Hi, we need a new piece for the museum shops: a small electric swan automaton in wood. It's a bird in flight above its box that rises and sinks while both wings beat together. It should look as if it hovers, so keep whatever carries and drives it slight. We'd build about 400 a year ourselves, and we repair them free for five years, so every return comes out of our own pocket. It'll sell at around €250, so parts and labour together shouldn't pass €110.

It stands on desks and shelves. The base can be up to 100 x 70 mm, and everything has to stay within 110 mm long, 160 wide and 260 high while it moves. Keep it under 400 g for the post. The bird should rise and sink by 14 mm and the wings should swing through at least 75 degrees, at a calm 15 to 35 beats a minute, from a fresh cell to a tired one. It runs on one ordinary 1.5 V AAA cell for 20 hours, with a plain on-off switch, and the customer changes the cell without tools. It's an ornament for adults, not a toy.

People will touch it anyway. A finger pressing a wing tip down with half a newton, or somebody twisting the bird, mustn't jam it or unhook anything. The rooms go from dry winter heating to damp summers, and the two wings should still match within about 5 degrees. If the motor dies, our bench must be able to swap it with hand tools and without breaking a glue joint.

## Design

**One push, two wings**

The bird must rise 14 mm, beat its wings and seem to hover, so I want one thin moving part going up to it. A second rod for the wings would double what people see. Instead, the motor only lifts the body, and a wire link from a fixed point on the stem holds each wing just outboard of its hinge. When the body rises the tips fall, and when it sinks they rise.

The distance from hinge to link eye sets the beat. For 14 mm of lift it is roughly 2·asin(7/r). At r = 12 mm that gives 71°, short of the 75° asked. I take 10.1 mm (9.7 out, 2.65 below the wing's middle), and with links of 62.8 mm the wings go from 40° up to 47° down. Play lets them hang about 3° lower. A shorter arm would beat wider but come closer to dead centre, where a wing can flip over. As it stands, the top of the stroke is 1.8 mm of lift short of that.

The stem is a brass tube of 1.6 mm with a 0.3 mm wall, standing 104 mm above the lid. A spring-steel rod of 0.8 mm slides in its 1.0 mm bore, so the tube is both column and bearing. The wing tips reach 230 mm above the table. I could use the full 260 mm, but a stem 30 mm longer would bend (136/106)³ = 2.1 times as far under the same touch at its top.

**Pulling as well as pushing**

A cam under the rod would be simplest, but the bird hardly wants to come down. Each wing weighs about 2 g with its centre some 28 mm out, and the link holds it at 9.7 mm, so it pushes its hinge up with 2 × (28 − 9.7)/9.7 ≈ 4 g. The pair cancels most of the 9 g or so of body, tabs, rod and yoke, and a little friction in the tube would leave the bird hanging. A crank with a connecting rod pulls too, but a rod of three throws, 21 mm, would put its upper end at 62 mm when the pin is at 41 mm, and the stem's support begins at 50 mm. The box would have to grow.

So it is a Scotch yoke: a brass disc with a 2 mm steel pin at 7 mm throw, running in a slot of 18 × 2.1 mm. The yoke clears the support by 1 mm at the top and the cell well by 3.5 mm at the bottom. It runs 0.5 mm from the disc's face, which stops the bird from swivelling after about 3°.

I allow 0.5 N at the rod, which is 0.5 × 7 = 3.5 mN m at the crank. An N20 gearmotor is small, cheap and stocked everywhere. On one cell it gives 20 mN m rated and 75 stalled, and its own bushes carry the crank. A 3 V, 60 rpm winding at half voltage beats 27 times a minute, and 19 on a cell down to 1.1 V. The 30 rpm version would give 14, too slow even when fresh. If someone holds the bird, the motor stalls at 0.3 A and pushes with 75/7 = 11 N at mid-stroke. Bracket and yoke bear that easily, but it acts 7 mm beside the rod and bends it to 75/0.050 = 1,500 MPa, near what hard spring wire stands. So the crank needs a hub that slips below that, which isn't in the model yet; then a held bird has to be tested.

**Keeping wood out of the loop**

Near the top of the stroke, 0.1 mm of height is worth about 1° of wing. With the motor on the base and the stem on the lid, 60 mm of wall would lie between them. Across the grain, walnut moves about a quarter of a percent per point of moisture, so three points could mean 0.45 mm. That shifts both wings by 4° and takes a quarter of the lift left before dead centre. I therefore mount motor and stem on one metal plate of 45 × 50 × 8 mm, hung under the lid from a glued walnut block.

Mild steel suits the plate. It takes threads and press fits, and at 136 g it steadies the box. Aluminium would save 89 g but make the piece easier to tip. Brass would weigh 12 g more and cost more, for a part nobody sees.

No height is set by hand. A turned brass block is pressed into the plate up to its shoulder, and the tube stands on the floor of a seat in it. The motor's bracket is pushed against two pins. The links are bent as matched pairs, and a wing that still stands high is trimmed by bowing its link slightly.

The stem stands 5.5 mm behind the lid's middle, because with the stem at the middle the motor's tags would run into the end wall. It also stands 6 mm to the swan's left.

**Walnut, and fingers**

At 400 a year, tooling for mouldings or castings would not pay. The six panels are laser-cut from 4 mm walnut with a tab and a notch at each joint, so they locate themselves. Blocks are sawn from strip and drilled in jigs. Body and wings are routed, the body with its grain along the neck, which is only 3 × 2.6 mm at its thinnest.

Each wing root is forked round a brass tab in the shoulder and turns on a 0.8 mm pin. Half a newton at the tip pushes on the link with 0.5 × 63/5.6 = 5.6 N at worst, near the top of the stroke. A link of 0.5 mm wire would bow at π²EI/L² ≈ 1.5 N, and with the wings raised it would fold by 15 mm, stay bent and jam the next beat. So the links are of 0.8 mm wire, which, pushed along its middle, bows only at 1.5 × (0.8/0.5)⁴ = 9.8 N. They pass the press on to the rod: at mid-stroke 0.5 × (63 − 9.7)/9.7 = 2.7 N, or 19 mN m at the crank, well under the 75 at which the motor stalls.

Should a link give way all the same, a slanted 1 mm steel pin under each tab catches the wing at 62° down, 17° before dead centre. Half a newton at the tip loads that pin with 0.5 × 63/4.3 = 7.3 N and bends it to about 320 MPa. That it holds isn't shown: a pin with a known yield point above that must be chosen. For twisting, the crank pin stands out 3.5 mm behind the yoke, so that the yoke stays on when the rod springs.

**Cell, leads and the repair bench**

The cell lies in a closed well on the base, behind a hatch held by two magnets. Cell, switch and motor form one loop of 28 AWG leads. Two small keyed plugs part it at the motor and at the base, and clips keep the leads clear of the crank. A 100 nF capacitor sits across the motor's tags.

The switch is a latching push-button in the lid. A toggle wants about 2 N, but a push of 3.4 N × 28/84 = 1.1 N at its tip already tips the box and can topple it off a shelf. The button is pressed straight down between the feet, so it can't tip the box. I allow it a case 14 mm deep. With washer and tags it then reaches 19 mm below the lid, and the capacitor begins at 23 mm. It sits 32 mm ahead of the lid's middle, where the motor's bracket passes it when the drive is fitted.

I glue the walls and corner blocks first. The whole movement is built on the loose lid, in the open, then lowered in, and the lid is glued and nailed. Bird and links follow, then the base with four screws into brass inserts, and at the end the cell and its hatch. To change a motor, the bench takes off the base, unplugs the drive and undoes two screws. The drive is lowered with the yoke and drawn back 3.5 mm, and the yoke is sprung the last 3 mm off the pin.

**Check**

- Base: met, 86.4 × 60 mm over the nail heads, of 100 × 70.
- Moving envelope: met, 99.6 mm long from beak to rear nails, 143 wide with wings level, 230 high with wings raised, of 110 × 160 × 260.
- Mass: met, 350 g of 400.
- Rise and beat: met, 14 mm and 87°, against 14 and 75.
- Pace: 27 to 19 beats a minute by calculation; to be tested.
- 20 hours: some 800 mAh at 40 mA gives 20 h, with no margin; to be tested. A shortfall calls for a thriftier motor.
- Cell change without tools: met, a fingernail in the notch pulls the hatch off its magnets.
- Pressed wing: not shown yet. 5.6 N is under the 9.8 N at which straight, centred links bow, but the lower eye sets the wire 1.65 mm off centre. That adds 5.6 × 1.65/0.050 = 185 MPa before any bowing; the full stress must be worked out and the wire's temper chosen for it. A link that was bowed to trim its wing gives way sooner; to be tested.
- Twisted bird: the long pin is there; to be tested.
- Wings within 5° through the seasons: to be tested. A change in the stem's height moves both alike; what parts them is links, eyes and tabs, where 0.1 mm is 1° near the top before trimming.
- Motor swap: no glue joint is broken; to be tried on the first piece.
- Five years: wear of motor, slot and eyes isn't shown. It takes an endurance run, for which I need your daily hours.
- €110: not costed; parts and labour must be priced before release. The stock gearmotor, laser-cut panels, sawn blocks and steel plate serve it.

Weak spots, which stay open:
- A sideways push of 1 N on the raised bird puts 133 × 0.8/0.273 = 390 MPa in the tube's foot, about where hard brass stays bent. The tube must become thicker, or of hard stainless steel.
- A bent stem must be straightened in place, since it is bonded at its foot and the bird is glued on the rod inside it. Whether that suits your bench, I have yet to ask.
- A wing held while the motor runs can leave its link bowed, at 11 × 63/53 = 13 N. The slipping hub must prevent this too.
- The thin neck is the likeliest break in a fall. It has to be carved thicker.

design.py (build123d, millimetres) builds the pieces and their assembly, and ends with product, the parts list, where each made piece names the folder of its shop programs. Its other words: bodies: what moves as one, the first standing still; joins: how the copies of a body hold; joints: a tree, each at 0 in the pose drawn; holds_by: the pair that keeps a setting, or hand, or load; flexible: thin and springy; stops: copies that meet at the end of a range; loops: pins that close a linkage; cables: drawn only; order: each copy with the way it comes from, and how far; show: about six seconds of the product at work; set: formed after fitting; along: threaded on before the wire is fixed; in_place: wound, tied or threaded where it sits; yearly: how many are made in a year; spec: the ratings, loads, sizes and flows of such a product; drives: what moves each axis. Part 1 of 2:

FILE: design.py
"""Flapping swan automaton: a gearmotor in a walnut box lifts the bird by a Scotch yoke, and two links beat its wings."""

import math
from bisect import bisect
from functools import cache

from build123d import *


# Box: six walnut panels, a tab in the middle of each edge
BOX_L, BOX_W, BOX_H = 85, 60, 68
PANEL = 4
EDGE_BREAK = 0.5
TAB_LONG, TAB_SHORT, TAB_PLAY = 20, 14, 0.2
NAIL_X = (-33, -17, 17, 33)  # along the long edges
NAIL_OFF = 17  # from the middle of the short and the upright edges
NAIL_D, NAIL_L, NAIL_HEAD, NAIL_DOME, NAIL_POINT = 1, 10, 2, 0.7, 1.6
NAIL_PILOT, NAIL_PILOT_DEPTH = 0.8, 6.5
FOOT_D, FOOT_H, FOOT_INSET = 8, 2, 5
CORNER, CORNER_L = 12, 58  # square glue blocks, set flush with the walls' lower edge
INSERT_D, INSERT_L, INSERT_HOLE, INSERT_HOLE_DEPTH = 3.5, 6, 3.6, 6.5  # M2.5 brass inserts set in epoxy
BASE_SCREW_D, BASE_SCREW_L, BASE_SCREW_HEAD = 2.5, 8, 4.7  # ISO 7046 M2.5
BASE_HOLE, BASE_SINK, BASE_PLAY = 3.1, 5.5, 0.2  # the play is added all round the base's notches
HOUSING, HOUSING_PLAY, HOUSING_R = 1, 0.5, 1.6  # shallow seats for the motor block and the cell well

INNER_L, INNER_W, INNER_H = BOX_L - 2 * PANEL, BOX_W - 2 * PANEL, BOX_H - 2 * PANEL
FLOOR_Z = FOOT_H + PANEL
CEILING_Z = FLOOR_Z + INNER_H
LID_Z = CEILING_Z + PANEL
MID_Z = FOOT_H + BOX_H / 2
SIDES = (-1, 1)
LID_NAILS = [(x, s * (BOX_W - PANEL) / 2) for s in SIDES for x in NAIL_X] + [(s * (BOX_L - PANEL) / 2, t * NAIL_OFF) for s in SIDES for t in SIDES]
END_NAILS = [(s * (BOX_W - PANEL) / 2, t * NAIL_OFF) for s in SIDES for t in SIDES]
CORNERS = [(s * (INNER_L - CORNER) / 2, t * (INNER_W - CORNER) / 2) for s in SIDES for t in SIDES]
FEET = [(s * (BOX_L / 2 - FOOT_INSET), t * (BOX_W / 2 - FOOT_INSET)) for s in SIDES for t in SIDES]

# Chassis: it carries stem and motor, so that no wood lies between crank and links; stout, to take threads and press fits and to steady the box
CHASSIS_L, CHASSIS_W, CHASSIS_T, CHASSIS_X = 45, 50, 8, 2.5
MOTOR_BLOCK_L, MOTOR_BLOCK_W, MOTOR_BLOCK_H, MOTOR_BLOCK_X, MOTOR_BLOCK_HOLE = 40, 30, 9, 8, 10  # glued under the lid, for the chassis's screws
CHASSIS_SCREW_D, CHASSIS_SCREW_L, CHASSIS_HOLE, CHASSIS_PILOT, CHASSIS_SCREW_INSET = 2.2, 16, 2.8, 1.6, 6
MOTOR_BLOCK_Z = CEILING_Z + HOUSING - MOTOR_BLOCK_H
CHASSIS_Z = MOTOR_BLOCK_Z - CHASSIS_T
CHASSIS_SCREWS = [(MOTOR_BLOCK_X + s * (MOTOR_BLOCK_W / 2 - CHASSIS_SCREW_INSET), t * (MOTOR_BLOCK_L / 2 - CHASSIS_SCREW_INSET)) for s in SIDES for t in SIDES]
DOWEL_D, DOWEL_CORE, DOWEL_HOLE = 2, 1.8, 1.98  # ISO 2338 pins, pressed in

# Stem: it stands beside the lid's centre line
STEM_X, STEM_Y = 5.5, -6
TUBE_D, TUBE_WALL, TUBE_L, TUBE_HOLE, LID_TUBE_HOLE = 1.6, 0.3, 116, 1.65, 1.9
TUBE_Z = MOTOR_BLOCK_Z  # the tube stands on the floor of its seat, level with the chassis's top
TUBE_BLOCK_D, TUBE_BLOCK_H, SPIGOT_HOLE, SPIGOT_PRESS = 9, 8.7, 7, 0.04  # pressed into the chassis up to its shoulder
NOSE_D, NOSE_L, NOSE_PLAY, NOSE_POCKET = 4, 1.5, 0.1, 2.5  # the tube block's pilot in the lid
FUNNEL_D, THROAT_D = 5, TUBE_D - 2 * TUBE_WALL  # they lead the rod into the tube without a step
ROD_D, ROD_L, ROD_HOLE = 0.8, 157, 0.85
ANCHOR_L, ANCHOR_T, ANCHOR_Z = 10, 4, 132.5
ANCHOR_SCREW_Y = 3.2
LINK_BUSH_D, LINK_BUSH_BORE, LINK_BUSH_L = 2.3, 1.7, 1.3  # lets the screw be tight and the link free
M16, M16_CORE, M16_SCREW_L = 1.6, 1.25, 3
ANCHOR_TAP_DEPTH, ANCHOR_DRILL_DEPTH = 2.65, 3.2  # blind, so that the block's back stays plain
LEAD_IN, ROD_CHAMFER = 0.3, 0.1  # at the mouths of holes, and at the rod's ends

# Gearmotor N20: 12 x 10 face, two M1.6 holes, 3 mm D shaft
MOTOR_X, CRANK_Z = -7.5, 34
MOTOR_W, MOTOR_H, MOTOR_GEARS, MOTOR_CAN, MOTOR_PLATE = 12, 10, 9, 15, 1.5
MOTOR_SHAFT, MOTOR_FLAT, MOTOR_SHAFT_L = 3, 2.5, 10
MOTOR_BOSS, MOTOR_BOSS_H, MOTOR_HOLES = 4, 0.8, 9
MOTOR_TAG_Y, MOTOR_TAG_T, MOTOR_TAG_W, MOTOR_TAG_L = 4, 0.4, 1.8, 3
BRACKET_T, BRACKET_R, BRACKET_W, BRACKET_CORNER = 2, 2, 28, 2  # so thick that the motor's screws end 0.7 short of its gears
BRACKET_UP, BRACKET_DOWN, BRACKET_FLANGE = CHASSIS_Z - CRANK_Z, 7, 12  # from the shaft, and from the motor's face
BRACKET_SCREW_X, BRACKET_SCREW_Y = 7.5, 10
BRACKET_HOLE, BRACKET_BOSS_HOLE, BRACKET_MOTOR_HOLE = 3.4, 4.2, 1.8
BRACKET_SCREW_D, BRACKET_SCREW_CORE, BRACKET_SCREW_L = 2.5, 2.05, 6
FENCE_PIN_L, FENCE_PIN_Y = 14, 12  # two pins in the chassis, against which the bracket is pushed
BRACKET_SCREWS = [(MOTOR_X - BRACKET_SCREW_X, STEM_Y + s * BRACKET_SCREW_Y) for s in SIDES]
FENCE_PINS = [(MOTOR_X + BRACKET_T + DOWEL_D / 2, STEM_Y + s * FENCE_PIN_Y) for s in SIDES]

# Crank and Scotch yoke
THROW, CRANK_ANGLE = 7, 44  # the angle is counted from the bottom of the stroke
DISC_D, DISC_T, HUB_D, HUB_L, CRANK_CHAMFER = 20, 3, 9, 4, 0.3
CRANK_PIN_L = 10  # it stands out behind the yoke, which stays on it when the swan is twisted or the box is knocked
M2, M2_CORE, CRANK_SCREW_L = 2, 1.6, 3
YOKE_L, YOKE_H, YOKE_T, YOKE_R, YOKE_GAP = 23, 7, 3, 2, 0.5
YOKE_NECK, YOKE_TOP, YOKE_SEAT = 6, 8, 2.5  # the neck's width; heights over the slot of its top, and of the floor on which the rod is soldered
SLOT_L, SLOT_W = 18, 2.1
CRANK_X = STEM_X - YOKE_T / 2 - YOKE_GAP - DISC_T - HUB_L

# Swan: one straight carving, set nose up on the rod
PITCH = 15
ROD_SHORT, ROD_SEAT = 0.4, 8.3  # the rod ends so far under the centre line, and so deep in the belly
BODY_ROWS = [  # along the bird from the rod, half width, belly, back, fullness (2 is an ellipse)
    (-64, 0.5, -0.4, 0.6, 2.2),  # beak
    (-63.3, 0.9, -0.8, 1.0, 2.6),
    (-60, 1.1, -1.0, 1.2, 2.8),
    (-56, 1.2, -1.2, 1.4, 2.8),
    (-53.8, 1.4, -1.4, 1.6, 2.6),
    (-51.5, 2.1, -2.5, 2.6, 2.3),  # head
    (-49, 2.5, -3.1, 3.1, 2.3),
    (-46.5, 2.5, -3.2, 3.1, 2.3),
    (-43.5, 2.1, -2.6, 2.6, 2.3),
    (-40.5, 1.6, -1.7, 1.8, 2.4),  # neck
    (-36, 1.5, -1.4, 1.5, 2.5),
    (-29, 1.5, -1.3, 1.3, 2.5),
    (-23, 1.5, -1.3, 1.3, 2.5),
    (-18, 1.8, -1.7, 1.7, 2.5),
    (-13, 2.8, -2.7, 2.6, 2.4),  # breast
    (-9, 4.4, -4.5, 4.3, 2.4),
    (-5, 5.6, -6.7, 6.6, 2.4),
    (-1, 6.1, -8.1, 8.2, 2.4),
    (3, 6.1, -8.6, 8.6, 2.4),  # shoulders
    (7, 5.8, -8.1, 8.0, 2.4),
    (11, 4.9, -6.3, 6.4, 2.4),
    (14, 3.8, -3.9, 4.3, 2.6),
    (16.5, 3.0, -1.9, 2.8, 3.0),  # tail
    (19, 3.0, -1.2, 2.9, 3.6),
    (23, 3.7, -0.7, 2.8, 4.0),
    (25.5, 4.0, -0.4, 2.6, 3.6),
    (27, 3.7, -0.1, 2.3, 3.2),
]
HINGE_X, HINGE_Y, HINGE_Z = 2, 8.5, 2.3  # from the point where the rod's axis meets the centre line
HINGE_TAB_W, HINGE_TAB_T, HINGE_TAB_L, HINGE_TAB_R = 5, 2.5, 7.5, 0.5
HINGE_TAB_NOSE, HINGE_TAB_HOLE, MORTISE_PLAY = 1.3, 0.9, 0.1
MORTISE_Y = HINGE_Y + HINGE_TAB_NOSE - HINGE_TAB_L  # floor of the mortise
STOP_ANGLE = 62  # a pin under each tab stops a wing that is pressed so far down, 17 degrees short of dead centre
STOP_PIN_D, STOP_PIN_L, STOP_PIN_HOLE, STOP_PIN_SPOT, STOP_PIN_BACK = 1, 6, 1.05, 1.5, 1.7  # ISO 2338; it lies along the stopped wing, from so far behind the hinge
HINGE_PIN_D, HINGE_PIN_L, HINGE_PIN_HEAD, HINGE_PIN_HEAD_H = 0.8, 15.5, 1.4, 0.6
HINGE_PIN_HOLE, HINGE_PIN_POINT = 0.85, 0.15  # a slip fit for glue, which doesn't wedge the fork

# Wing, measured from the middle of its hinge
ROOT_W, ROOT_T, ROOT_HEEL, ROOT_R = 16, 3, 1.5, 0.8
FORK_W, FORK_DEPTH, FORK_R = 5.3, 3, 0.55  # the corners keep the cutter's radius
WING_ROWS = [  # along the span, leading edge, trailing edge, underside, top, height of the leading and of the trailing edge
    (3.5, -8, 7.5, -1.5, 1.5, 3, 3),
    (6, -8.1, 7.6, -1.5, 1.5, 3, 2.3),
    (10, -8.4, 7.8, -1.5, 1.5, 2.8, 1.7),
    (15, -9.2, 8.6, -1.5, 1.6, 2.4, 1.4),
    (21, -10.2, 10.3, -1.5, 1.7, 1.8, 1.3),
    (25, -10.4, 11.8, -1.5, 1.8, 1.5, 1.3),
    (30, -9.5, 13.4, -1.5, 1.8, 1.4, 1.3),
    (38, -6.8, 14.8, -1.4, 1.8, 1.4, 1.3),
    (45, -3.5, 14.9, -1.3, 1.7, 1.3, 1.3),
    (51, 0, 14.3, -1.1, 1.5, 1.3, 1.2),
    (57, 4.4, 13, -0.9, 1.1, 1.2, 1.2),
    (61, 7.8, 11.7, -0.7, 0.7, 1.1, 1.1),
    (63, 9.8, 10.6, -0.5, 0.5, 1, 1),
]
CROWN_FULLNESS = 2.6

# Links and the eyes that they hang in. The wings beat from 40 degrees up to 47 down, and hang 3 lower as their weight takes up 0.3 of play.
# The top of the stroke is 1.3 under the stops and 1.8 under dead centre; the heights from crank to wing scatter by about 0.4.
LINK_WIRE, EYE_WIRE = 0.8, 0.6  # links so thick that half a newton on a wing tip doesn't bow them
EYE_Y, EYE_R, EYE_CURL, EYE_HOLE = 8.85, 0.85, 285, 0.65
EYE_HEAD, EYE_HEAD_H = 1.5, 0.6  # as much of a ball as the wire can be upset to
EYE_OUT, EYE_DROP = EYE_Y + EYE_R, ROOT_T / 2 + EYE_WIRE / 2 + EYE_R  # the ring's middle: the ring lies against the wing
LINK_L, LINK_LOW_R, LINK_LOW_CURL = 62.8, 1.65, 300
LINK_TOP_R, LINK_NECK, LINK_TOP_CURL = 0.85, 60, 290
LINK_LOW_X = -(ANCHOR_T + LINK_BUSH_L) / 2

# Latching push-button with an M6 x 0.75 bush, so far forward that the motor's bracket passes it when the drive is fitted
SWITCH_X, SWITCH_HOLE = -32, 6.2
SWITCH_D, SWITCH_BUSH, SWITCH_L, SWITCH_W, SWITCH_H = 6, 9, 13.2, 7.9, 14
BUTTON_D, BUTTON_OUT, BUTTON_IN, BUTTON_TRAVEL = 4, 5, 5.5, 2  # it stands so far out of the bush, and reaches so far into it, when off
SWITCH_TAGS, SWITCH_TAG_W, SWITCH_TAG_T, SWITCH_TAG_L = (0, 4.7), 2, 0.8, 4.2
SWITCH_WASHER_D, SWITCH_WASHER_T = 9.5, 1
NUT_D, NUT_RIM, NUT_NECK, NUT_H, NUT_TEETH = 10.5, 1.2, 7.2, 2.4, 40
SWITCH_Z = CEILING_Z - SWITCH_WASHER_T

# Cell well on the base, open downward behind a hatch that two magnets hold
WELL_L, WELL_W, WELL_END_L, WELL_END_W, WELL_H, WELL_R = 51, 42, 66, 26, 15, 2.2  # a cross, which passes between the corner blocks
WELL_POCKET, WELL_Z = 12.5, FLOOR_Z - HOUSING
FINGER_L, FINGER_W, FINGER_DEPTH = 24, 34, 8
CHANNEL_X, CHANNEL_D = 27.5, 4.4  # the holder's leads go up through these
WINDOW_L, WINDOW_W, WINDOW_R = 49, 36, 4
HATCH_T, HATCH_PLAY, HATCH_NOTCH = PANEL - HOUSING, 0.3, 10
MAGNET_D, MAGNET_H, KEEPER_D, KEEPER_BORE, KEEPER_T, GLUE_PLAY = 6, 3, 7, 3.2, 0.5, 0.1
MAGNETS = [(s * 18.5, s * 12.5) for s in SIDES]
WELL_TOP = WELL_Z + WELL_H

# IEC LR03 (AAA) cell in its holder, wire clips and capacitor
HOLDER_Z = WELL_Z + WELL_POCKET
HOLDER_L, HOLDER_W, HOLDER_H, HOLDER_FLOOR, HOLDER_HOLES, HOLDER_PLAY = 52, 13, 12, 1.5, 24, 1
CELL_D, CELL_L, CELL_PIP_D, CELL_PIP_H = 10.3, 44.3, 3.7, 1.2
CELL_Z, CELL_PLUS_X, CONTACT_L = 6.75, -23.4, 3  # the contact spring is 5.2 long when free
EYELET_D, EYELET_HEAD, EYELET_H, LEAD_D = 2, 3.4, 0.5, 1.2
CLIP_Y, CLIP_Z, CLIP_W, CLIP_T, CLIP_ROOM_W = 7, 30, 8, 0.8, 3.2
WELL_CLIP_X, WELL_CLIP_Y = 2, 13
CAPACITOR_D, CAPACITOR_T, CAPACITOR_UP, CAPACITOR_LEG = 5, 2, 6.5, 0.5

# JST PH plugs and sockets, two poles at 2 mm, for the motor and for the cell
POLE_PITCH, POLE_PIN, POLE_TAIL = 2, 0.5, 3.4
SOCKET_W, SOCKET_T, SOCKET_H, SOCKET_WALL, SOCKET_DEPTH = 5.9, 4.5, 6, 0.5, 4.8
PLUG_HEAD, PLUG_KEY, PLUG_PLAY, PLUG_GRIP = 2, 1.2, 0.1, 0.04
MOTOR_SOCKET_Y, CELL_SOCKET_X, CELL_SOCKET_Y = 12.5, -19, 16

ON_FLOOR = (Align.CENTER, Align.CENTER, Align.MIN)
HANGING = (Align.CENTER, Align.CENTER, Align.MAX)


def slot_height(crank):
    return CRANK_Z - THROW * math.cos(math.radians(crank))


def body_height(crank):
    return slot_height(crank) + YOKE_SEAT + ROD_L + ROD_SHORT


def wing_angle(crank):
    """Degrees above level: the triangle of hinge, wing eye and anchor screw."""
    across, up = HINGE_Y - ANCHOR_SCREW_Y, body_height(crank) + HINGE_Z - ANCHOR_Z
    base, arm = math.hypot(across, up), math.hypot(EYE_OUT, EYE_DROP)
    link = math.sqrt(LINK_L**2 - (HINGE_X - LINK_LOW_X) ** 2)
    opening = math.acos((base**2 + arm**2 - link**2) / (2 * base * arm))
    return math.degrees(opening - math.atan2(across, up) + math.atan2(EYE_DROP, EYE_OUT)) - 90


SLOT_Z, BODY_Z, WING_ANGLE = slot_height(CRANK_ANGLE), body_height(CRANK_ANGLE), wing_angle(CRANK_ANGLE)


def faired(rows, count):
    """Rows at fine steps, closer toward both ends, on smooth curves through the given ones."""
    at = [r[0] for r in rows]
    rates = [[(v - u) / (b[0] - a[0]) for u, v in zip(a, b)] for a, b in zip(rows, rows[1:])]
    slopes = [rates[0], *([2 * p * q / (p + q) if p * q > 0 else 0 for p, q in zip(a, b)] for a, b in zip(rates, rates[1:])), rates[-1]]
    out = []
    for i in range(count):
        f = i / (count - 1)
        s = at[0] + (at[-1] - at[0]) * (f - 0.11 * math.sin(2 * math.pi * f))
        k = min(max(bisect(at, s) - 1, 0), len(rows) - 2)
        h = at[k + 1] - at[k]
        t = (s - at[k]) / h
        out.append([(1 + 2 * t) * (1 - t) ** 2 * a + t * (1 - t) ** 2 * h * p + t * t * (3 - 2 * t) * b + t * t * (t - 1) * h * q for a, b, p, q in zip(rows[k], rows[k + 1], slopes[k], slopes[k + 1])])
    return out


def body_section(x, half, belly, back, fullness):
    points = []
    for k in range(20):
        c, s = math.sin(k * math.pi / 10), -math.cos(k * math.pi / 10)
        r = (abs(c) ** fullness + abs(s) ** fullness) ** (-1 / fullness)
        points.append(Vector(x, half * r * c, (back + belly) / 2 + (back - belly) / 2 * r * s))
    return Face(Wire([Edge.make_spline(points, periodic=True, parameters=list(range(21)))]))


def wing_section(y, lead, trail, under, top, lead_edge, trail_edge):
    """Two crowned faces between the narrow lands of the edges."""
    skins = []
    for side, crown in ((1, top), (-1, under)):
        points = []
        for k in range(9):
            u = k / 4 - 1
            land = side * (lead_edge if u < 0 else trail_edge) / 2
            points.append(Vector((lead + trail) / 2 + u * (trail - lead) / 2, y, crown + (land - crown) * abs(u) ** CROWN_FULLNESS))
        skins.append(Edge.make_spline(points[::side], parameters=list(range(9))))
    upper, lower = skins
    return Face(Wire([upper, Edge.make_line(upper @ 1, lower @ 0), lower, Edge.make_line(lower @ 1, upper @ 0)]))


def housing(length, width):
    """A routed seat for a square-cornered block, with its corners relieved."""
    with BuildSketch(mode=Mode.PRIVATE) as seat:
        Rectangle(length + HOUSING_PLAY, width + HOUSING_PLAY)
        with GridLocations(length - HOUSING_R, width - HOUSING_R, 2, 2):
            Circle(HOUSING_R)
    return seat.sketch


def well_outline(play=0):
    with BuildSketch(mode=Mode.PRIVATE) as cross:
        Rectangle(WELL_L + play, WELL_W + play)
        Rectangle(WELL_END_L + play, WELL_END_W + play)
        fillet(cross.vertices(), WELL_R)
    return cross.sketch


def dome(d, high):
    """A round head on z = 0."""
    with BuildPart(mode=Mode.PRIVATE) as head:
        with BuildSketch(Plane.XZ):
            with BuildLine():
                Polyline((0, high), (0, 0), (d / 2, 0))
                RadiusArc((d / 2, 0), (0, high), -(d**2 / 4 + high**2) / (2 * high))
            make_face()
        revolve(axis=Axis.Z)
    return head.part


def drilled(d, depth):
    """The room that a twist drill leaves, from z = 0 downward."""
    with BuildPart(mode=Mode.PRIVATE) as hole:
        with BuildSketch(Plane.XZ):
            Polygon((0, 0), (0, -depth - 0.3 * d), (d / 2, -depth), (d / 2, 0), align=None)
        revolve(axis=Axis.Z)
    return hole.part


def deck_outline(play=0):
    """Lid and base: a notch for the tab of each wall."""
    with BuildSketch(mode=Mode.PRIVATE) as deck:
        Rectangle(BOX_L, BOX_W)
        chamfer(deck.vertices(), EDGE_BREAK)
        with GridLocations(0, BOX_W, 1, 2):
            Rectangle(TAB_LONG + TAB_PLAY + 2 * play, 2 * (PANEL + play), mode=Mode.SUBTRACT)
        with GridLocations(BOX_L, 0, 2, 1):
            Rectangle(2 * (PANEL + play), TAB_SHORT + TAB_PLAY + 2 * play, mode=Mode.SUBTRACT)
    return deck.sketch


def side_outline():
    with BuildSketch(mode=Mode.PRIVATE) as side:
        Rectangle(INNER_L, INNER_H)
        Rectangle(TAB_LONG, BOX_H)
        Rectangle(BOX_L, TAB_SHORT)
    return side.sketch


def end_outline():
    with BuildSketch(mode=Mode.PRIVATE) as end:
        Rectangle(BOX_W, INNER_H)
        Rectangle(TAB_SHORT, BOX_H)
        with GridLocations(BOX_W, 0, 2, 1):
            Rectangle(2 * PANEL, TAB_SHORT + TAB_PLAY, mode=Mode.SUBTRACT)
    return end.sketch


def panel(outline, length, width):
    """A panel with its outer face up; the edges that are edges of the box are broken."""
    with BuildPart(mode=Mode.PRIVATE) as board:
        Box(length, width, PANEL, align=ON_FLOOR)
        chamfer(board.edges().group_by(Axis.Z)[-1], EDGE_BREAK)
        extrude(outline, PANEL, dir=(0, 0, 1), mode=Mode.INTERSECT)
    return board.part


SIDE_PILOTS = [((x, INNER_H / 2, PANEL / 2), (0, 1, 0)) for x in NAIL_X] + [((s * INNER_L / 2, t * NAIL_OFF, PANEL / 2), (s, 0, 0)) for s in SIDES for t in SIDES]
END_PILOTS = [((s * NAIL_OFF, INNER_H / 2, PANEL / 2), (0, 1, 0)) for s in SIDES]


def make_lid():
    with BuildPart() as lid:
        add(panel(deck_outline(), BOX_L, BOX_W))
        with Locations(*LID_NAILS):
            Hole(NAIL_D / 2)
        with Locations((SWITCH_X, 0)):
            Hole(SWITCH_HOLE / 2)
        with Locations((STEM_X, STEM_Y)):
            Hole(LID_TUBE_HOLE / 2)
            Cylinder((NOSE_D + NOSE_PLAY) / 2, NOSE_POCKET, align=ON_FLOOR, mode=Mode.SUBTRACT)
        with BuildSketch():
            with Locations((MOTOR_BLOCK_X, 0)):
                add(housing(MOTOR_BLOCK_W, MOTOR_BLOCK_L))
        extrude(amount=HOUSING, mode=Mode.SUBTRACT)
    return lid.part


def make_base():
    """Outer face up: it is turned over about x in the box."""
    with BuildPart() as base:
        add(panel(deck_outline(BASE_PLAY), BOX_L, BOX_W))
        with Locations(*[(x, y, PANEL) for x, y in CORNERS]):
            CounterSinkHole(BASE_HOLE / 2, BASE_SINK / 2, counter_sink_angle=90)
        with BuildSketch():
            RectangleRounded(WINDOW_L, WINDOW_W, WINDOW_R)
        extrude(amount=PANEL, mode=Mode.SUBTRACT)
        with BuildSketch():
            add(well_outline(HOUSING_PLAY))
        extrude(amount=HOUSING, mode=Mode.SUBTRACT)
    return base.part


def make_cell_well():
    with BuildPart() as well:
        with BuildSketch():
            add(well_outline())
            with GridLocations(2 * CHANNEL_X, 0, 2, 1):
                Circle(CHANNEL_D / 2, mode=Mode.SUBTRACT)
        extrude(amount=WELL_H)
        with BuildSketch():
            RectangleRounded(HOLDER_L + HOLDER_PLAY, HOLDER_W + HOLDER_PLAY, WELL_R)
        extrude(amount=WELL_POCKET, mode=Mode.SUBTRACT)
        with BuildSketch():
            RectangleRounded(FINGER_L, FINGER_W, WELL_R)
        extrude(amount=FINGER_DEPTH, mode=Mode.SUBTRACT)
        with Locations(*MAGNETS):
            Cylinder((MAGNET_D + GLUE_PLAY) / 2, MAGNET_H, align=ON_FLOOR, mode=Mode.SUBTRACT)
    return well.part


def hatch_outline():
    with BuildSketch(mode=Mode.PRIVATE) as hatch:
        RectangleRounded(WINDOW_L - 2 * HATCH_PLAY, WINDOW_W - 2 * HATCH_PLAY, WINDOW_R - HATCH_PLAY)
        with Locations((0, -WINDOW_W / 2)):
            Circle(HATCH_NOTCH / 2, mode=Mode.SUBTRACT)  # for a fingernail
    return hatch.sketch


def make_hatch():
    with BuildPart() as hatch:
        with BuildSketch():
            add(hatch_outline())
        extrude(amount=HATCH_T)
        with Locations(*[(x, y, HATCH_T) for x, y in MAGNETS]):
            Hole((KEEPER_D + GLUE_PLAY) / 2, KEEPER_T)
    return hatch.part


def make_side_wall():
    with BuildPart() as wall:
        add(panel(side_outline(), BOX_L, BOX_H))
        with Locations(*[Plane(at, z_dir=out) for at, out in SIDE_PILOTS]):
            add(drilled(NAIL_PILOT, NAIL_PILOT_DEPTH), mode=Mode.SUBTRACT)
    return wall.part


def make_end_wall():
    with BuildPart() as wall:
        add(panel(end_outline(), BOX_W, BOX_H))
        with Locations(*END_NAILS):
            Hole(NAIL_D / 2)
        with Locations(*[Plane(at, z_dir=out) for at, out in END_PILOTS]):
            add(drilled(NAIL_PILOT, NAIL_PILOT_DEPTH), mode=Mode.SUBTRACT)
    return wall.part


def make_corner_block():
    with BuildPart() as block:
        Box(CORNER, CORNER, CORNER_L, align=ON_FLOOR)
        with Locations(Plane((0, 0, 0), z_dir=(0, 0, -1))):
            add(drilled(INSERT_HOLE, INSERT_HOLE_DEPTH), mode=Mode.SUBTRACT)
    return block.part


def make_tube_block():
    """Its shoulder and the floor of the tube's seat lie on z = 0."""
    spigot, top, funnel = (SPIGOT_HOLE + SPIGOT_PRESS) / 2, TUBE_BLOCK_H + NOSE_L, (FUNNEL_D - THROAT_D) / 2
    with BuildPart() as block:
        with BuildSketch(Plane.XZ) as profile:
            Polygon((FUNNEL_D / 2, -CHASSIS_T), (spigot, -CHASSIS_T), (spigot, 0), (TUBE_BLOCK_D / 2, 0), (TUBE_BLOCK_D / 2, TUBE_BLOCK_H), (NOSE_D / 2, TUBE_BLOCK_H), (NOSE_D / 2, top),
                    (TUBE_HOLE / 2, top), (TUBE_HOLE / 2, 0), (THROAT_D / 2, 0), (THROAT_D / 2, funnel - CHASSIS_T), align=None)
            chamfer(profile.vertices().group_by(Axis.Y)[-1] + [profile.vertices().group_by(Axis.Y)[0].sort_by(Axis.X)[-1]], LEAD_IN)
        revolve(axis=Axis.Z)
    return block.part


def make_motor_block():
    with BuildPart() as block:
        with Locations((MOTOR_BLOCK_X, 0)):
            Box(MOTOR_BLOCK_W, MOTOR_BLOCK_L, MOTOR_BLOCK_H, align=ON_FLOOR)
        with Locations((STEM_X, STEM_Y)):
            Hole(MOTOR_BLOCK_HOLE / 2)
        with Locations(*CHASSIS_SCREWS):
            Hole(CHASSIS_PILOT / 2)
    return block.part


def make_chassis():
    with BuildPart() as chassis:
        with Locations((CHASSIS_X, 0)):
            Box(CHASSIS_L, CHASSIS_W, CHASSIS_T, align=ON_FLOOR)
        with Locations(*CHASSIS_SCREWS):
            Hole(CHASSIS_HOLE / 2)
        with Locations((STEM_X, STEM_Y, CHASSIS_T)):
            CounterSinkHole(SPIGOT_HOLE / 2, SPIGOT_HOLE / 2 + LEAD_IN, counter_sink_angle=90)
        with Locations(*[(x, y, CHASSIS_T) for x, y in FENCE_PINS]):
            CounterSinkHole(DOWEL_HOLE / 2, DOWEL_D / 2 + LEAD_IN, counter_sink_angle=90)
        with Locations(*[Plane((x, y, 0), z_dir=(0, 0, -1)) for x, y in BRACKET_SCREWS]):
            CounterSinkHole(BRACKET_SCREW_D / 2, BRACKET_SCREW_D / 2 + LEAD_IN, counter_sink_angle=90)
    return chassis.part


def make_guide_tube():
    with BuildPart() as tube:
        with BuildSketch():
            Circle(TUBE_D / 2)
            Circle(TUBE_D / 2 - TUBE_WALL, mode=Mode.SUBTRACT)
        extrude(amount=TUBE_L)
    return tube.part


def make_pushrod():
    with BuildPart() as rod:
        Cylinder(ROD_D / 2, ROD_L, align=ON_FLOOR)
        chamfer(rod.edges().filter_by(GeomType.CIRCLE), ROD_CHAMFER)
    return rod.part


def make_anchor_block():
    with BuildPart() as block:
        Box(ANCHOR_T, ANCHOR_L, ANCHOR_T)
        with Locations(Plane((0, 0, -ANCHOR_T / 2), z_dir=(0, 0, -1))):
            CounterSinkHole(TUBE_HOLE / 2, TUBE_HOLE / 2 + LEAD_IN, counter_sink_angle=90)
        with Locations(*[Plane((-ANCHOR_T / 2, s * ANCHOR_SCREW_Y, 0), z_dir=(-1, 0, 0)) for s in SIDES]):
            add(drilled(M16_CORE, ANCHOR_DRILL_DEPTH), mode=Mode.SUBTRACT)
            Hole(M16 / 2, ANCHOR_TAP_DEPTH)
    return block.part


def make_link_bush():
    with BuildPart() as bush:
        Cylinder(LINK_BUSH_D / 2, LINK_BUSH_L, align=ON_FLOOR)
        Hole(LINK_BUSH_BORE / 2)
    return bush.part


def make_motor_bracket():
    """The motor seats on z = 0; the flange lies over it."""
    bend_y = BRACKET_UP - BRACKET_T - BRACKET_R
    with BuildPart() as bracket:
        with BuildSketch(Plane.YZ) as profile:
            Polygon((-BRACKET_DOWN, 0), (BRACKET_UP - BRACKET_T, 0), (BRACKET_UP - BRACKET_T, -BRACKET_FLANGE), (BRACKET_UP, -BRACKET_FLANGE), (BRACKET_UP, BRACKET_T), (-BRACKET_DOWN, BRACKET_T), align=None)
            fillet(profile.vertices().sort_by_distance((bend_y, -BRACKET_R))[0], BRACKET_R)
            fillet(profile.vertices().sort_by_distance((BRACKET_UP, BRACKET_T))[0], BRACKET_R + BRACKET_T)
        extrude(amount=BRACKET_W / 2, both=True)
        fillet(bracket.edges().filter_by(Axis.Z).group_by(Axis.Y)[0] + bracket.edges().filter_by(Axis.Y).group_by(Axis.Z)[0], BRACKET_CORNER)
        Hole(BRACKET_BOSS_HOLE / 2)
        with GridLocations(MOTOR_HOLES, 0, 2, 1):
            Hole(BRACKET_MOTOR_HOLE / 2)
        with Locations(*[Plane((s * BRACKET_SCREW_Y, BRACKET_UP, -BRACKET_SCREW_X), z_dir=(0, 1, 0)) for s in SIDES]):
            Hole(BRACKET_HOLE / 2, 2 * BRACKET_T)
    return bracket.part


def make_crank():
    with BuildPart() as crank:
        with BuildSketch(Plane.XZ) as profile:
            Polygon((MOTOR_SHAFT / 2, 0), (HUB_D / 2, 0), (HUB_D / 2, HUB_L), (DISC_D / 2, HUB_L), (DISC_D / 2, HUB_L + DISC_T), (MOTOR_SHAFT / 2, HUB_L + DISC_T), align=None)
            chamfer(profile.vertices().group_by(Axis.X)[-1] + profile.vertices().group_by(Axis.Y)[0], CRANK_CHAMFER)
        revolve(axis=Axis.Z)
        with Locations((0, -THROW, HUB_L + DISC_T)):
            CounterSinkHole(DOWEL_HOLE / 2, DOWEL_D / 2 + LEAD_IN, counter_sink_angle=90)
        with BuildSketch(Plane((0, 0, HUB_L / 2), z_dir=(0, 1, 0))):
            Circle(M2 / 2)
        extrude(amount=HUB_D, mode=Mode.SUBTRACT)
    return crank.part


def yoke_outline():
    with BuildSketch(mode=Mode.PRIVATE) as tee:
        Rectangle(YOKE_L, YOKE_H)
        Rectangle(YOKE_NECK, YOKE_TOP, align=(Align.CENTER, Align.MIN))
        fillet(tee.vertices(), YOKE_R)
    return tee.sketch


def make_yoke():
    with BuildPart() as yoke:
        with BuildSketch():
            add(yoke_outline())
            SlotOverall(SLOT_L, SLOT_W, mode=Mode.SUBTRACT)
        extrude(amount=YOKE_T / 2, both=True)
        with Locations(Plane((0, YOKE_TOP, 0), z_dir=(0, 1, 0))):
            add(drilled(ROD_HOLE, YOKE_TOP - YOKE_SEAT), mode=Mode.SUBTRACT)
            CounterSinkHole(ROD_HOLE / 2, ROD_HOLE / 2 + LEAD_IN, 1, 90)
    return yoke.part


UPRIGHT = Plane.XY.rotated((0, -PITCH, 0))  # the box's axes, seen from the carving


def mortise_outline():
    with BuildSketch(mode=Mode.PRIVATE) as mortise:
        RectangleRounded(HINGE_TAB_W + MORTISE_PLAY, HINGE_TAB_T + MORTISE_PLAY, HINGE_TAB_R + MORTISE_PLAY / 2)
    return mortise.sketch


def mortise_plane(side):
    return Plane(UPRIGHT.from_local_coords((HINGE_X, side * MORTISE_Y, HINGE_Z)), UPRIGHT.x_dir, (0, side, 0))


@cache
def make_swan_body():
    with BuildPart() as body:
        loft([body_section(*row) for row in faired(BODY_ROWS, 72)])
        for side in SIDES:
            with BuildSketch(mortise_plane(side)):
                add(mortise_outline())
            extrude(amount=HINGE_TAB_L, mode=Mode.SUBTRACT)
        with Locations(Plane(UPRIGHT.z_dir * -(ROD_SHORT + ROD_SEAT + 1), z_dir=-UPRIGHT.z_dir)):
            add(drilled(ROD_HOLE, ROD_SEAT + 1), mode=Mode.SUBTRACT)
    return body.part


@cache
def make_right_wing():
    with BuildPart() as wing:
        with Locations((0, -ROOT_HEEL, 0)):
            Box(ROOT_W, ROOT_HEEL + WING_ROWS[0][0], ROOT_T, align=(Align.CENTER, Align.MIN, Align.CENTER))
        fillet(wing.edges().filter_by(Axis.X).group_by(Axis.Y)[0], ROOT_R)
        loft([wing_section(*row) for row in faired(WING_ROWS, 30)])
        with BuildSketch():
            RectangleRounded(FORK_W, 2 * FORK_DEPTH, FORK_R)
        extrude(amount=ROOT_T, both=True, mode=Mode.SUBTRACT)
        with BuildSketch(Plane.YZ):
            Circle(HINGE_PIN_HOLE / 2)
        extrude(amount=ROOT_W, both=True, mode=Mode.SUBTRACT)
        with Locations((0, EYE_Y)):
            Hole(EYE_HOLE / 2)
    return wing.part


def make_left_wing():
    with BuildPart() as wing:
        add(mirror(make_right_wing(), Plane.XZ, mode=Mode.PRIVATE))
    return wing.part


STOP_PIN_AT = Rot(-STOP_ANGLE, 0, 0) * Pos(0, -STOP_PIN_BACK, -(ROOT_T + STOP_PIN_D) / 2) * Rot(-90, 0, 0)  # its inner end, seen from the tab
STOP_PIN_SEAT = (STOP_PIN_AT.position.Z + HINGE_TAB_T / 2) / math.sin(math.radians(STOP_ANGLE))


def make_hinge_tab():
    """The hinge is the x axis; the tab runs toward -y into the shoulder."""
    with BuildPart() as tab:
        with BuildSketch(Plane.XZ.offset(-HINGE_TAB_NOSE)):
            RectangleRounded(HINGE_TAB_W, HINGE_TAB_T, HINGE_TAB_R)
        extrude(amount=HINGE_TAB_L)
        with Locations(Plane.YZ.offset(HINGE_TAB_W / 2)):
            CounterSinkHole(HINGE_TAB_HOLE / 2, HINGE_TAB_HOLE / 2 + LEAD_IN, counter_sink_angle=90)
        with Locations(STOP_PIN_AT * Pos(0, 0, STOP_PIN_SEAT)):
            add(drilled(STOP_PIN_HOLE, STOP_PIN_SEAT), mode=Mode.SUBTRACT)
        with Locations(STOP_PIN_AT * Pos(0, 0, STOP_PIN_SEAT - LEAD_IN)):
            Cylinder(STOP_PIN_SPOT / 2, STOP_PIN_L, align=ON_FLOOR, mode=Mode.SUBTRACT)  # a spot face, on which the drill starts square
    return tab.part


def make_hinge_pin():
    with BuildPart() as pin:
        Cylinder(HINGE_PIN_D / 2, HINGE_PIN_L, align=HANGING)
        chamfer(pin.edges().group_by(Axis.Z)[0], HINGE_PIN_POINT)
        add(dome(HINGE_PIN_HEAD, HINGE_PIN_HEAD_H))
    return pin.part


EYE_STEM = ROOT_T + EYE_WIRE / 2 + EYE_R


def make_wing_eye():
    """A headed wire, curled under the wing after it has been pushed through."""
    with BuildPart() as eye:
        add(dome(EYE_HEAD, EYE_HEAD_H))
        Cylinder(EYE_WIRE / 2, EYE_STEM, align=HANGING)
        with BuildSketch(Plane.XY.offset(-EYE_STEM)):
            Circle(EYE_WIRE / 2)
        revolve(axis=Axis((-EYE_R, 0, -EYE_STEM), (0, 1, 0)), revolution_arc=EYE_CURL)
    return eye.part


LINK_EYE_RISE = 2 * LINK_TOP_R * math.sin(math.radians(LINK_NECK))
LINK_STEM = math.sqrt(LINK_L**2 - LINK_LOW_R**2) - LINK_EYE_RISE - LINK_TOP_R


def make_link():
    """A straight wire along y. The lower eye is curled inward; the upper is centred by a neck and stands square to it."""
    with BuildPart() as link:
        with BuildSketch(Plane.XZ):
            Circle(LINK_WIRE / 2)
        extrude(amount=-LINK_STEM)
        with BuildSketch(Plane.XZ):
            Circle(LINK_WIRE / 2)
        revolve(axis=Axis((-LINK_LOW_R, 0, 0), (0, 0, -1)), revolution_arc=LINK_LOW_CURL)
        with BuildSketch(Plane.XZ.offset(-LINK_STEM)):
            Circle(LINK_WIRE / 2)
        revolve(axis=Axis((0, LINK_STEM, LINK_TOP_R), (1, 0, 0)), revolution_arc=LINK_NECK)
        with BuildSketch(Plane((0, LINK_STEM + LINK_EYE_RISE / 2, LINK_TOP_R / 2), z_dir=Vector(0, 1, 0).rotate(Axis.X, LINK_NECK))):
            Circle(LINK_WIRE / 2)
        revolve(axis=Axis((0, LINK_STEM + LINK_EYE_RISE, 0), (-1, 0, 0)), revolution_arc=LINK_TOP_CURL)
    return link.part


# Bought parts


def make_gearmotor():
    end = -MOTOR_GEARS - MOTOR_CAN
    with BuildPart() as motor:
        Box(MOTOR_W, MOTOR_H, MOTOR_PLATE, align=HANGING)
        with Locations((0, 0, 1 - MOTOR_GEARS)):
            Box(MOTOR_W, MOTOR_H, 1, align=HANGING)
        with Locations(*[(s * (MOTOR_W / 2 - 1.1), s * (1.1 - MOTOR_H / 2), -0.5) for s in SIDES]):
            Cylinder(1, MOTOR_GEARS - 1, align=HANGING)  # posts between the plates
        with Locations((-1.8, -1.8, 0.8 - MOTOR_GEARS)):
            Cylinder(2.9, 3.2, align=ON_FLOOR)  # a middle gear
        Cylinder(MOTOR_BOSS / 2, MOTOR_BOSS_H, align=ON_FLOOR)
        Cylinder(MOTOR_SHAFT / 2 + 0.03, 4, mode=Mode.SUBTRACT)
        with GridLocations(MOTOR_HOLES, 0, 2, 1):
            Cylinder(M16 / 2, 4, mode=Mode.SUBTRACT)
        with BuildSketch(Plane.XY.offset(-MOTOR_GEARS)):
            Circle(MOTOR_W / 2)
            Rectangle(MOTOR_W + 1, MOTOR_H, mode=Mode.INTERSECT)
        extrude(amount=-MOTOR_CAN)
        with Locations((0, 0, end)):
            Cylinder(2.5, 1, align=HANGING)  # rear bearing
            with GridLocations(2 * MOTOR_TAG_Y, 0, 2, 1):
                Box(MOTOR_TAG_T, MOTOR_TAG_W, MOTOR_TAG_L, align=HANGING)
    return motor.part


def make_gearmotor_shaft():
    with BuildPart() as shaft:
        with Locations((0, 0, -4.5)):
            Cylinder(MOTOR_SHAFT / 2, MOTOR_SHAFT_L + 4.5, align=ON_FLOOR)
        with Locations((0, MOTOR_FLAT - MOTOR_SHAFT / 2, MOTOR_BOSS_H + 0.2)):
            Box(MOTOR_SHAFT, MOTOR_SHAFT, MOTOR_SHAFT_L, align=(Align.CENTER, Align.MIN, Align.MIN), mode=Mode.SUBTRACT)
        with BuildSketch(Plane.XY.offset(-4.5)):
            Circle(3.3)
            with PolarLocations(3.5, 22):
                Rectangle(0.9, 0.5)  # teeth of the last gear
        extrude(amount=2.8)
    return shaft.part


def make_capacitor():
    """Ceramic disc; its legs lie against the inner faces of the motor's tags."""
    foot = MOTOR_TAG_Y - (MOTOR_TAG_T + CAPACITOR_LEG) / 2
    with BuildPart() as capacitor:
        with Locations((0, CAPACITOR_UP)):
            Cylinder(CAPACITOR_D / 2, CAPACITOR_T)
        fillet(capacitor.edges().filter_by(GeomType.CIRCLE), 0.4 * CAPACITOR_T)
        for s in SIDES:
            with BuildLine() as leg:
                FilletPolyline((s * foot, -MOTOR_TAG_W / 2), (s * foot, 3), (s * 1, CAPACITOR_UP - 1), radius=1)
            with BuildSketch(Plane(leg.line @ 0, z_dir=leg.line % 0)):
                Circle(CAPACITOR_LEG / 2)
            sweep(path=leg.line)
    return capacitor.part


def make_switch_bush():
    with BuildPart() as bush:
        Box(SWITCH_L, SWITCH_W, 0.6, align=HANGING)  # steel cover over the case
        Cylinder(SWITCH_D / 2, SWITCH_BUSH, align=ON_FLOOR)
        chamfer(bush.edges().group_by(Axis.Z)[-1], 0.4)
        with Locations((SWITCH_D / 2, 0, 0.5)):
            Box(0.9, 1, SWITCH_BUSH, align=ON_FLOOR, mode=Mode.SUBTRACT)  # keyway
        with Locations((0, 0, SWITCH_BUSH - BUTTON_IN - BUTTON_TRAVEL - 0.5)):
            Cylinder(BUTTON_D / 2 + 0.05, SWITCH_BUSH, align=ON_FLOOR, mode=Mode.SUBTRACT)
    return bush.part


def make_switch_case():
    with BuildPart() as case:
        with Locations((0, 0, -0.6)):
            Box(SWITCH_L - 0.4, SWITCH_W - 0.4, SWITCH_H - 0.6, align=HANGING)
        chamfer(case.edges().group_by(Axis.Z)[0], 0.5)
    return case.part


def make_switch_button():
    with BuildPart() as button:
        with Locations((0, 0, SWITCH_BUSH - BUTTON_IN)):
            Cylinder(BUTTON_D / 2, BUTTON_IN + BUTTON_OUT, align=ON_FLOOR)
        fillet(button.edges().group_by(Axis.Z)[-1], 0.8)
    return button.part


def make_switch_terminals():
    with BuildPart() as terminals:
        with Locations(*[(x, 0, -SWITCH_H) for x in SWITCH_TAGS]):
            Box(SWITCH_TAG_T, SWITCH_TAG_W, SWITCH_TAG_L, align=HANGING)
        with Locations(*[Location((x, 0, -SWITCH_H - 0.65 * SWITCH_TAG_L), (0, 90, 0)) for x in SWITCH_TAGS]):
            Cylinder(0.6, 2 * SWITCH_TAG_T, mode=Mode.SUBTRACT)
    return terminals.part


def make_switch_washer():
    with BuildPart() as washer:
        Cylinder(SWITCH_WASHER_D / 2, SWITCH_WASHER_T, align=ON_FLOOR)
        Hole(SWITCH_HOLE / 2)
    return washer.part


def make_switch_nut():
    with BuildPart() as nut:
        with BuildSketch(Plane.XZ):
            Polygon((SWITCH_D / 2, 0), (NUT_D / 2, 0), (NUT_D / 2, NUT_RIM), (NUT_D / 2 - 0.5, NUT_RIM + 0.2), (NUT_NECK / 2, NUT_H - 0.6), (NUT_NECK / 2, NUT_H), (SWITCH_D / 2, NUT_H), align=None)
        revolve(axis=Axis.Z)
        with BuildSketch():
            with PolarLocations(NUT_D / 2, NUT_TEETH):
                Rectangle(0.4, 0.4, rotation=45)  # straight knurl
        extrude(amount=NUT_H, mode=Mode.SUBTRACT)
    return nut.part


def make_holder_tray():
    with BuildPart() as tray:
        Box(HOLDER_L, HOLDER_W, HOLDER_H, align=ON_FLOOR)
        fillet(tray.edges().filter_by(Axis.Z), 1)
        with Locations((0, 0, HOLDER_FLOOR)):
            Box(HOLDER_L - 3, HOLDER_W - 2.2, HOLDER_H, align=ON_FLOOR, mode=Mode.SUBTRACT)
            with GridLocations(HOLDER_HOLES, 0, 2, 1):
                CounterSinkHole(1.6, 2.8, counter_sink_angle=90)
        with Locations((0, 0, HOLDER_H)):
            Box(HOLDER_L / 2, 2 * HOLDER_W, 11.5, mode=Mode.SUBTRACT)  # room for fingers
        with Locations(Location((0, 0, CELL_Z), (0, 90, 0))):
            Hole(EYELET_D / 2)
    return tray.part


def make_holder_contacts():
    """A pip for the cell's plus, and a conical spring that presses on its minus; each is eyeleted through its end of the tray."""
    coil = Helix(pitch=CONTACT_L / 3, height=CONTACT_L, radius=3.15, cone_angle=-26)
    with BuildPart() as spring:
        with BuildSketch(Plane(coil @ 0, z_dir=coil % 0)):
            Circle(0.35)
        sweep(path=coil, is_frenet=True)
    with BuildPart() as contacts:
        with Locations(*[(s * (HOLDER_L / 2 - 1.7), 0, CELL_Z) for s in SIDES]):
            Box(0.4, 8.4, 7.4)
        with Locations(*[Location((s * HOLDER_L / 2, 0, CELL_Z), (0, 90 * s, 0)) for s in SIDES]):
            Cylinder(EYELET_D / 2, 1.6, align=HANGING)
            Cylinder(EYELET_HEAD / 2, EYELET_H, align=ON_FLOOR)
        with Locations(Location((CELL_PLUS_X, 0, CELL_Z), (0, 90, 0))):
            Cylinder(1.7, 1, align=HANGING)
        with Locations(Location((HOLDER_L / 2 - 2, 0, CELL_Z), (0, -90, 0))):
            add(spring.part)
    return contacts.part


def make_cell():
    with BuildPart() as cell:
        Cylinder(CELL_D / 2, CELL_L - CELL_PIP_H, align=ON_FLOOR)
        fillet(cell.edges().filter_by(GeomType.CIRCLE), 0.5)
        Cylinder(CELL_PIP_D / 2, CELL_L, align=ON_FLOOR)
    return cell.part


def make_wire_clip():
    """Its finger stands 0.4 lower when free, and pinches the leads."""
    with BuildPart() as clip:
        Box(CLIP_W, CLIP_W, CLIP_T, align=ON_FLOOR)
        with Locations((0, 0, CLIP_T)):
            Box(CLIP_ROOM_W + 2 * CLIP_T, CLIP_W / 2, LEAD_D + CLIP_T, align=ON_FLOOR)
            Box(CLIP_ROOM_W, CLIP_W, LEAD_D, align=ON_FLOOR, mode=Mode.SUBTRACT)
        with Locations((CLIP_ROOM_W / 2, 0, CLIP_T)):
            Box(CLIP_ROOM_W, CLIP_W, CLIP_T, align=ON_FLOOR, mode=Mode.SUBTRACT)  # the leads are pressed in here
    return clip.part


def make_socket():
    """Its mouth lies on z = 0; the leads are soldered to its tails and sleeved."""
    with BuildPart() as socket:
        Box(SOCKET_W, SOCKET_T, SOCKET_H, align=HANGING)
        Box(SOCKET_W - 2 * SOCKET_WALL, SOCKET_T - 2 * SOCKET_WALL, SOCKET_DEPTH, align=HANGING, mode=Mode.SUBTRACT)
        with Locations((0, SOCKET_T / 2)):
            Box(PLUG_KEY + PLUG_PLAY, SOCKET_T, SOCKET_DEPTH, align=HANGING, mode=Mode.SUBTRACT)  # keyway
        with Locations((0, 0, -1)):
            with GridLocations(POLE_PITCH, 0, 2, 1):
                Box(POLE_PIN, POLE_PIN, SOCKET_H + POLE_TAIL - 1, align=HANGING)
    return socket.part


def make_plug():
    with BuildPart() as plug:
        Box(SOCKET_W, SOCKET_T, PLUG_HEAD, align=ON_FLOOR)
        Box(SOCKET_W - 2 * SOCKET_WALL - PLUG_PLAY, SOCKET_T - 2 * SOCKET_WALL - PLUG_PLAY, SOCKET_DEPTH - PLUG_PLAY, align=HANGING)
        Box(PLUG_KEY, SOCKET_T / 2, SOCKET_DEPTH - PLUG_PLAY, align=(Align.CENTER, Align.MIN, Align.MAX))  # key
        with GridLocations(POLE_PITCH, 0, 2, 1):
            Box(POLE_PIN - PLUG_GRIP, POLE_PIN, SOCKET_DEPTH, align=HANGING, mode=Mode.SUBTRACT)
    return plug.part

def make_magnet():
    with BuildPart() as magnet:
        Cylinder(MAGNET_D / 2, MAGNET_H, align=ON_FLOOR)
        chamfer(magnet.edges().filter_by(GeomType.CIRCLE), 0.2)
    return magnet.part


def make_keeper():
    """A steel washer, for the magnet to pull on."""
    with BuildPart() as washer:
        Cylinder(KEEPER_D / 2, KEEPER_T, align=ON_FLOOR)
        Hole(KEEPER_BORE / 2)
    return washer.part


def make_foot():
    with BuildPart() as foot:
        Cylinder(FOOT_D / 2, FOOT_H, align=HANGING)
        fillet(foot.edges().group_by(Axis.Z)[0], 0.7)
    return foot.part


def make_nail():
    with BuildPart() as nail:
        with BuildSketch(Plane.XZ):
            with BuildLine():
                Polyline((0, NAIL_DOME), (0, -NAIL_L), (0.05, -NAIL_L), (NAIL_D / 2, NAIL_POINT - NAIL_L), (NAIL_D / 2, 0), (NAIL_HEAD / 2, 0))
                RadiusArc((NAIL_HEAD / 2, 0), (0, NAIL_DOME), -(NAIL_HEAD**2 / 4 + NAIL_DOME**2) / (2 * NAIL_DOME))
            make_face()
        revolve(axis=Axis.Z)
    return nail.part


def cross_recess(head, top):
    with BuildPart(mode=Mode.PRIVATE) as recess:
        with BuildSketch(Plane.XZ):
            Polygon((-0.28 * head, top), (-0.07 * head, top - 0.25 * head), (0.07 * head, top - 0.25 * head), (0.28 * head, top), align=None)
        extrude(amount=0.06 * head, both=True)
        add(recess.part.rotate(Axis.Z, 90))
    return recess.part


def pan_screw(d, length, head, high, point, tip):
    with BuildPart() as screw:
        with BuildSketch(Plane.XZ):
            with BuildLine():
                Polyline((0.3 * head, high), (0, high), (0, -length), (tip / 2, -length), (d / 2, point - length), (d / 2, 0), (head / 2, 0), (head / 2, 0.4 * high))
                RadiusArc((head / 2, 0.4 * high), (0.3 * head, high), -0.3 * head)
            make_face()
        revolve(axis=Axis.Z)
        add(cross_recess(head, high), mode=Mode.SUBTRACT)
    return screw.part


def make_link_screw():
    return pan_screw(M16, M16_SCREW_L, 3.2, 1.3, 0.2, 1.2)


def make_motor_screw():
    return pan_screw(M16, M16_SCREW_L, 3.2, 1.3, 0.2, 1.2)


def make_bracket_screw():
    return pan_screw(BRACKET_SCREW_D, BRACKET_SCREW_L, 5, 2.1, 0.3, 1.9)


def make_chassis_screw():
    return pan_screw(CHASSIS_SCREW_D, CHASSIS_SCREW_L, 4.2, 1.8, 1.8, 0.4)


def make_base_screw():
    r, head, sink = BASE_SCREW_D / 2, BASE_SCREW_HEAD / 2, BASE_SINK / 2
    with BuildPart() as screw:
        with BuildSketch(Plane.XZ):
            Polygon((0, 0), (0, -BASE_SCREW_L), (r - 0.25, -BASE_SCREW_L), (r, 0.25 - BASE_SCREW_L), (r, r - sink), (head, head - sink), (head, 0), align=None)
        revolve(axis=Axis.Z)
        add(cross_recess(BASE_SCREW_HEAD, 0), mode=Mode.SUBTRACT)
    return screw.part


def make_base_insert():
    with BuildPart() as insert:
        Cylinder(INSERT_D / 2, INSERT_L, align=HANGING)
        Hole(BASE_SCREW_D / 2)
    return insert.part


def make_crank_set_screw():
    with BuildPart() as screw:
        Cylinder(M2 / 2, CRANK_SCREW_L, align=HANGING)
        chamfer(screw.edges().group_by(Axis.Z)[0], 0.25)
        with BuildSketch():
            RegularPolygon(0.45, 6, major_radius=False)
        extrude(amount=-1.2, mode=Mode.SUBTRACT)
    return screw.part


def dowel(d, length):
    with BuildPart() as pin:
        Cylinder(d / 2, length, align=ON_FLOOR)
        chamfer(pin.edges().filter_by(GeomType.CIRCLE), d / 10)
    return pin.part


def make_crank_pin():
    return dowel(DOWEL_D, CRANK_PIN_L)


def make_fence_pin():
    return dowel(DOWEL_D, FENCE_PIN_L)


def make_stop_pin():
    return dowel(STOP_PIN_D, STOP_PIN_L)


# Places; side -1 is the swan's left


def facing_tail(x, y, z):
    return Location(Plane((x, y, z), x_dir=(0, 1, 0), z_dir=(1, 0, 0)))


def side_wall_at(side):
    return Location(Plane((0, side * INNER_W / 2, MID_Z), x_dir=(-side, 0, 0), z_dir=(0, side, 0)))


def end_wall_at(side):
    return Location(Plane((side * INNER_L / 2, 0, MID_Z), x_dir=(0, side, 0), z_dir=(side, 0, 0)))


def hinge_at(side):
    return Pos(STEM_X + HINGE_X, STEM_Y + side * HINGE_Y, BODY_Z + HINGE_Z)


def tab_at(side):
    return hinge_at(side) * Rot(0, 0, 90 - 90 * side)


def wing_at(side):
    return hinge_at(side) * Rot(side * WING_ANGLE, 0, 0)


def link_low(side):
    return Vector(STEM_X + LINK_LOW_X, STEM_Y + side * ANCHOR_SCREW_Y, ANCHOR_Z)


def link_top(side):
    return (wing_at(side) * Pos(0, side * EYE_OUT, -EYE_DROP)).position


def link_at(side):
    up = (link_top(side) - link_low(side)).normalized()
    out = up.cross(Vector(side, 0, 0)).normalized()
    splay = math.degrees(math.asin(LINK_LOW_R / LINK_L))
    return Location(Plane(link_low(side), x_dir=out, z_dir=out.cross(up))) * Rot(0, 0, splay) * Pos(LINK_LOW_R, 0, 0)


def anchor_face_at(side):
    return Pos(STEM_X - ANCHOR_T / 2, STEM_Y + side * ANCHOR_SCREW_Y, ANCHOR_Z) * Rot(0, -90, 0)


MOTOR_AT = facing_tail(MOTOR_X, STEM_Y, CRANK_Z)
CRANK_AT = facing_tail(CRANK_X, STEM_Y, CRANK_Z) * Rot(0, 0, CRANK_ANGLE)
CRANK_PIN_AT = CRANK_AT * Pos(0, -THROW, HUB_L)
YOKE_AT = facing_tail(STEM_X, STEM_Y, SLOT_Z)
SWITCH_AT = Pos(SWITCH_X, 0, SWITCH_Z) * Rot(0, 0, 90)
UPSIDE_DOWN = Rot(180, 0, 0)
HOLDER_AT = Pos(0, 0, HOLDER_Z) * UPSIDE_DOWN
MOTOR_SOCKET_AT = Location(Plane((CHASSIS_X - (CHASSIS_L + SOCKET_T) / 2, MOTOR_SOCKET_Y, CHASSIS_Z), x_dir=(0, -1, 0), z_dir=(0, 0, -1)))
CELL_SOCKET_AT = Location(Plane((CELL_SOCKET_X, CELL_SOCKET_Y, WELL_TOP + SOCKET_T / 2), x_dir=(-1, 0, 0), z_dir=(0, 1, 0)))

if __name__ == "__main__":
    side_wall, end_wall, corner_block, nail = make_side_wall(), make_end_wall(), make_corner_block(), make_nail()
    tab, pin, eye, link, bush = make_hinge_tab(), make_hinge_pin(), make_wing_eye(), make_link(), make_link_bush()
    link_screw, motor_screw, bracket_screw, base_screw = make_link_screw(), make_motor_screw(), make_bracket_screw(), make_base_screw()
    foot, insert, clip, socket, plug = make_foot(), make_base_insert(), make_wire_clip(), make_socket(), make_plug()
    chassis_screw, fence_pin, stop_pin, magnet, keeper = make_chassis_screw(), make_fence_pin(), make_stop_pin(), make_magnet(), make_keeper()
    assembly = Compound(children=[
        Pos(0, 0, CEILING_Z) * make_lid(),  # Lid-1
        *[side_wall_at(s) * side_wall for s in SIDES],  # Side wall
        *[end_wall_at(s) * end_wall for s in SIDES],  # End wall
        Pos(0, 0, FLOOR_Z) * UPSIDE_DOWN * make_base(),  # Base-1
        *[Pos(x, y, LID_Z) * nail for x, y in LID_NAILS],  # Nail
        *[end_wall_at(s) * Pos(u, v, PANEL) * nail for s in SIDES for u, v in END_NAILS],  # Nail
        *[Pos(x, y, FLOOR_Z) * corner_block for x, y in CORNERS],  # Corner block
        *[Pos(x, y, FLOOR_Z) * UPSIDE_DOWN * insert for x, y in CORNERS],  # Base insert
        *[Pos(x, y, FOOT_H) * UPSIDE_DOWN * base_screw for x, y in CORNERS],  # Base screw
        *[Pos(x, y, FOOT_H) * foot for x, y in FEET],  # Foot
        Pos(STEM_X, STEM_Y, TUBE_Z) * make_tube_block(),  # Tube block-1
        Pos(STEM_X, STEM_Y, TUBE_Z) * make_guide_tube(),  # Guide tube-1
        Pos(STEM_X, STEM_Y, ANCHOR_Z) * make_anchor_block(),  # Anchor block-1
        Pos(0, 0, MOTOR_BLOCK_Z) * make_motor_block(),  # Motor block-1
        Pos(0, 0, CHASSIS_Z) * make_chassis(),  # Chassis-1
        *[Pos(x, y, CHASSIS_Z) * UPSIDE_DOWN * chassis_screw for x, y in CHASSIS_SCREWS],  # Chassis screw
        *[Pos(x, y, MOTOR_BLOCK_Z - FENCE_PIN_L) * fence_pin for x, y in FENCE_PINS],  # Fence pin
        MOTOR_AT * make_motor_bracket(),  # Motor bracket-1
        *[Pos(x, y, CHASSIS_Z - BRACKET_T) * UPSIDE_DOWN * bracket_screw for x, y in BRACKET_SCREWS],  # Bracket screw
        MOTOR_AT * make_gearmotor(),  # Gearmotor-1
        MOTOR_AT * Rot(0, 0, CRANK_ANGLE) * make_gearmotor_shaft(),  # Gearmotor shaft-1
        *[MOTOR_AT * Pos(s * MOTOR_HOLES / 2, 0, BRACKET_T) * motor_screw for s in SIDES],  # Motor screw
        MOTOR_AT * Pos(0, 0, -MOTOR_GEARS - MOTOR_CAN - MOTOR_TAG_L / 2) * make_capacitor(),  # Capacitor-1
        CRANK_AT * make_crank(),  # Crank-1
        CRANK_PIN_AT * make_crank_pin(),  # Crank pin-1
